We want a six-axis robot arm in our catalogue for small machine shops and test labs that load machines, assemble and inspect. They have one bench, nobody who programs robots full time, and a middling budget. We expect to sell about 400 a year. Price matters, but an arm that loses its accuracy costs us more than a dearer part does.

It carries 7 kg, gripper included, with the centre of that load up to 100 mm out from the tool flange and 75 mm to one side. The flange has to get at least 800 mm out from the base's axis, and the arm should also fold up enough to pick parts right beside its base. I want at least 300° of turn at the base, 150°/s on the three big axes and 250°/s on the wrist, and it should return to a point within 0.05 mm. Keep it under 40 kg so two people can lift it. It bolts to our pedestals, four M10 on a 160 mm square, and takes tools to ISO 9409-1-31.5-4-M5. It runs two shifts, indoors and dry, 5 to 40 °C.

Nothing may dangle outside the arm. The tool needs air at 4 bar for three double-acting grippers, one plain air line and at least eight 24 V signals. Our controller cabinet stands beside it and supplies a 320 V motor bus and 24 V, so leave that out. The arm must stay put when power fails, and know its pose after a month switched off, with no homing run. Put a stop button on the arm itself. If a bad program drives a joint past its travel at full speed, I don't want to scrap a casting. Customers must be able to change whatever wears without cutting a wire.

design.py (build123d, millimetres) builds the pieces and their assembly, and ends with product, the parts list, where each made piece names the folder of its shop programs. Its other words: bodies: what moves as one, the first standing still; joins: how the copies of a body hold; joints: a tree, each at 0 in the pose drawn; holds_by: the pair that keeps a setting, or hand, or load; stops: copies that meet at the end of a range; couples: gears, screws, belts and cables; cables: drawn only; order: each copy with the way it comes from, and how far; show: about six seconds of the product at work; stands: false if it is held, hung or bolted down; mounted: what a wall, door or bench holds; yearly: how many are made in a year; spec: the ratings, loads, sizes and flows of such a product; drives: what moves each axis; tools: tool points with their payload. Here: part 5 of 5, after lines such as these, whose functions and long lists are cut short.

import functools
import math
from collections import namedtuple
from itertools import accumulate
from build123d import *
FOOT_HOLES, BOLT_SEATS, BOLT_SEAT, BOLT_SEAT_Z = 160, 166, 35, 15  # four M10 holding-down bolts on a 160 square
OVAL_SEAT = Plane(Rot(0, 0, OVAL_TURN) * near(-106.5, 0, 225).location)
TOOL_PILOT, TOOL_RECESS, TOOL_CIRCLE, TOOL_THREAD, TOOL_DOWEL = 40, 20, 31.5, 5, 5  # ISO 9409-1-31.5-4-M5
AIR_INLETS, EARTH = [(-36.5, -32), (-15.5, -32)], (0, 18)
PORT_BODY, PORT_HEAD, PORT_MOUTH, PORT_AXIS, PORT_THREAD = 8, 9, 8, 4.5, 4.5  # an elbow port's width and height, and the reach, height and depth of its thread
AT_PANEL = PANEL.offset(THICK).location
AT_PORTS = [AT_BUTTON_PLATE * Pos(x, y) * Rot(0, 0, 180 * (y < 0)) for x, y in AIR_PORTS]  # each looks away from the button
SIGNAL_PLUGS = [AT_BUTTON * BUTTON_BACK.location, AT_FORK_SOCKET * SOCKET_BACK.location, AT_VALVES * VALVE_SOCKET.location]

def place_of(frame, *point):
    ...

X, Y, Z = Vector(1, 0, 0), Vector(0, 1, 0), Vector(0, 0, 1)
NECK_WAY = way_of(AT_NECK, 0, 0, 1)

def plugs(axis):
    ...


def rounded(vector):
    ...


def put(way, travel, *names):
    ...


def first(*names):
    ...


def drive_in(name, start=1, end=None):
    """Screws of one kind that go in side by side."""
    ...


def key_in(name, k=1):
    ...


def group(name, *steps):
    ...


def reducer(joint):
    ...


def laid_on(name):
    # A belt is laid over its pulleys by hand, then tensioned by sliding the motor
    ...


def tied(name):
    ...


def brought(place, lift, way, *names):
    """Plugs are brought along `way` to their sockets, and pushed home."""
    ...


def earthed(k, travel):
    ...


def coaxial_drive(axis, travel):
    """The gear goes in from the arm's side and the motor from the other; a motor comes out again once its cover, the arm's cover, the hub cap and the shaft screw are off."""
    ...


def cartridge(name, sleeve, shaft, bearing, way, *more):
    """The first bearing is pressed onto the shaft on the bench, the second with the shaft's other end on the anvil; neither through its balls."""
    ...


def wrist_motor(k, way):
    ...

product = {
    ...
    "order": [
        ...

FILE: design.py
        group("J4 motor", first("J4 motor", "J4 rotor"), put(-X, 40, "J4 motor bracket"), drive_in("J4 motor screw"), key_in("Motor key", 1), put(-X, 20, "J4 motor pulley"), drive_in("J4 motor set screw")),
        group("elbow", first("Elbow housing"), put(-X, 45, "Case dowel-2"), put(-X, 85, "@J4 reducer"), drive_in("J4 case screw"),
              {"put": ["@J4 motor"], "path": [[0, 11, 0], [15, 0, 0], [0, 90, 0]]}, put(Y, 90, "J4 bracket washer"), drive_in("J4 bracket screw"), laid_on("J4 belt"), put(Y, 40, *plugs(4)),
              *coaxial_drive(3, 60), put(Y, 90, "Harness saddle-4"), drive_in("Saddle screw", 4, 4), *earthed(4, 90), put(Z, 10, "Top plate"), drive_in("Eyebolt plug")),
        put(Y, 50, "@elbow"), put(-Y, 30, "J3 hub washer"), drive_in("J3 hub screw"), tied("Loom tie-4"),
        group("forearm", first("Forearm"), put(X, 20, "J4 dowel", "Harness grommet"), put(-Y, 20, "Support bearing outer ring", "Support bearing inner ring"), put(Z, 10, "Button plate"), put(Z, 25, "Air port"),
              put(Z, 30, "Stop button", "Stop button head"), put(-Z, 25, "Forearm connector"), *earthed(5, 20)),
        put(-X, 20, "@forearm"), drive_in("J4 hub screw"), put(-X, 115, "Window plug"), put(-Y, 90, "Valve block"), drive_in("Valve screw"),
        *(brought(place, lift, -60 * Y, f"Signal plug-{k + 1}") for k, (place, lift) in enumerate(zip(SIGNAL_PLUGS, (3.5, 8, 3.5)))),
        cartridge("J6 input", "J6 sleeve", "J6 shaft", 5, NECK_WAY, key_in("Gear key", 2), put(-NECK_WAY, 20, "Mitre gear-2"), drive_in("Gear set screw", 2, 2)),
        group("J6 reducer", first(*reducer("J6")), put(-NECK_WAY, 10, "J6 O-ring"), put(NECK_WAY, 10, "J6 dowel")),
        group("flange", first("Tool flange"), put(-NECK_WAY, 10, "Flange O-ring")),
        group("wrist", first("Wrist housing"), put(Y, 30, "Wrist case dowel-1", "J5 O-ring"), put(Y, 30, *reducer("J5")), drive_in("J5 case screw"), put(NECK_WAY, 60, "@J6 input"), drive_in("J6 sleeve screw"),
              put(NECK_WAY, 10, "Wrist case dowel-2"), put(NECK_WAY, 20, "@J6 reducer"), drive_in("J6 case screw"), drive_in("J6 shaft screw"), put(NECK_WAY, 15, "@flange"), drive_in("Flange screw")),
        put(-X, 110, "@wrist"),
        cartridge("J5 input", "J5 bearing cap", "J5 shaft", 1, Y, put(-Y, 25, "Cap O-ring", "J5 dowel"), key_in("Hub key", 3), put(Y, 20, "Wrist pulley-3"), drive_in("Wrist set screw", 3, 3)),
        put(Y, 35, "@J5 input"), drive_in("J5 hub screw"), drive_in("J5 shaft screw"),
        cartridge("trunnion", "Trunnion", "Cross shaft", 3, -Y, put(Y, 25, "Trunnion O-ring"), key_in("Gear key", 1), put(Y, 20, "Mitre gear-1"), drive_in("Gear set screw", 1, 1),
                  key_in("Hub key", 4), put(-Y, 20, "Wrist pulley-4"), drive_in("Wrist set screw", 4, 4)),
        put(-Y, 45, "@trunnion"), drive_in("Trunnion screw"),
        *wrist_motor(1, Y), *wrist_motor(2, -Y),
        group("panel", first("Connector panel"), put(X, 15, "Standoff"), put(X, 20, "Air inlet"), put(-X, 30, "Motor connector", "User connector"), drive_in("Connector screw"), put(-X, 15, "Earth lock washer"), put(-X, 15, "Panel earth terminal"),
              drive_in("Earth screw"), put(X, 15, "Earth washer"), put(X, 15, "Earth nut"), put(-X, 20, "Battery board"), drive_in("Board screw"),
              put(-X, 20, "Cell holder"), put(-X, 20, "Backup cell")),
        put(X, 40, "@panel"), drive_in("Panel screw"), put(-Z, 10, "Bottom plate"), drive_in("Bottom plate screw"),
        put(Y, 30, "Shoulder cap"), drive_in("Cap screw"), put(OVAL_SEAT.z_dir, 10, "Oval plate"), drive_in("Oval plate screw"), drive_in("Index screw"),
        put(-Y, 30, "Lower arm cover", "Upper arm cover"), drive_in("Lower cover screw"), drive_in("Upper cover screw"), put(Y, 60, "Elbow cover"), drive_in("Elbow cover screw"),
        put(-Y, 40, "Forearm cover-1"), drive_in("Forearm cover screw", 1, 5), put(Y, 40, "Forearm cover-2"), drive_in("Forearm cover screw", 6, 10),
    ],
    "show": [
        {"move": {"J1": 90, "J2": -75, "J3": 25, "J5": 5, "J6": 90}, "seconds": 1.2},
        {"move": {"J2": -35, "J3": 40, "J5": -50}, "seconds": 0.7},
        {"move": {"J1": -90, "J4": 120, "J5": 90, "J6": -180}, "seconds": 2},
        {"move": {"J2": -75, "J3": 25, "J4": 0, "J5": 5}, "seconds": 1},
        {"move": {"J1": 0, "J2": 0, "J3": 0, "J5": 0, "J6": 0}, "seconds": 1.2},
    ],
    "stands": False,
    "mounted": ["Base-1"],
    "spec": {
        "grams": 36000,
        "mates": [["Tool flange-1", f"PCD {TOOL_CIRCLE}"], ["Base-1", f"holes {FOOT_HOLES}"]],
        "flows": [{"of": "air", "bar": 4, "in": rounded(place_of(AT_PANEL, *AIR_INLETS[1], 8)), "out": rounded(place_of(AT_PORTS[6], 0, PORT_MOUTH - 2, PORT_AXIS)), "bore": 2}],
    },
}
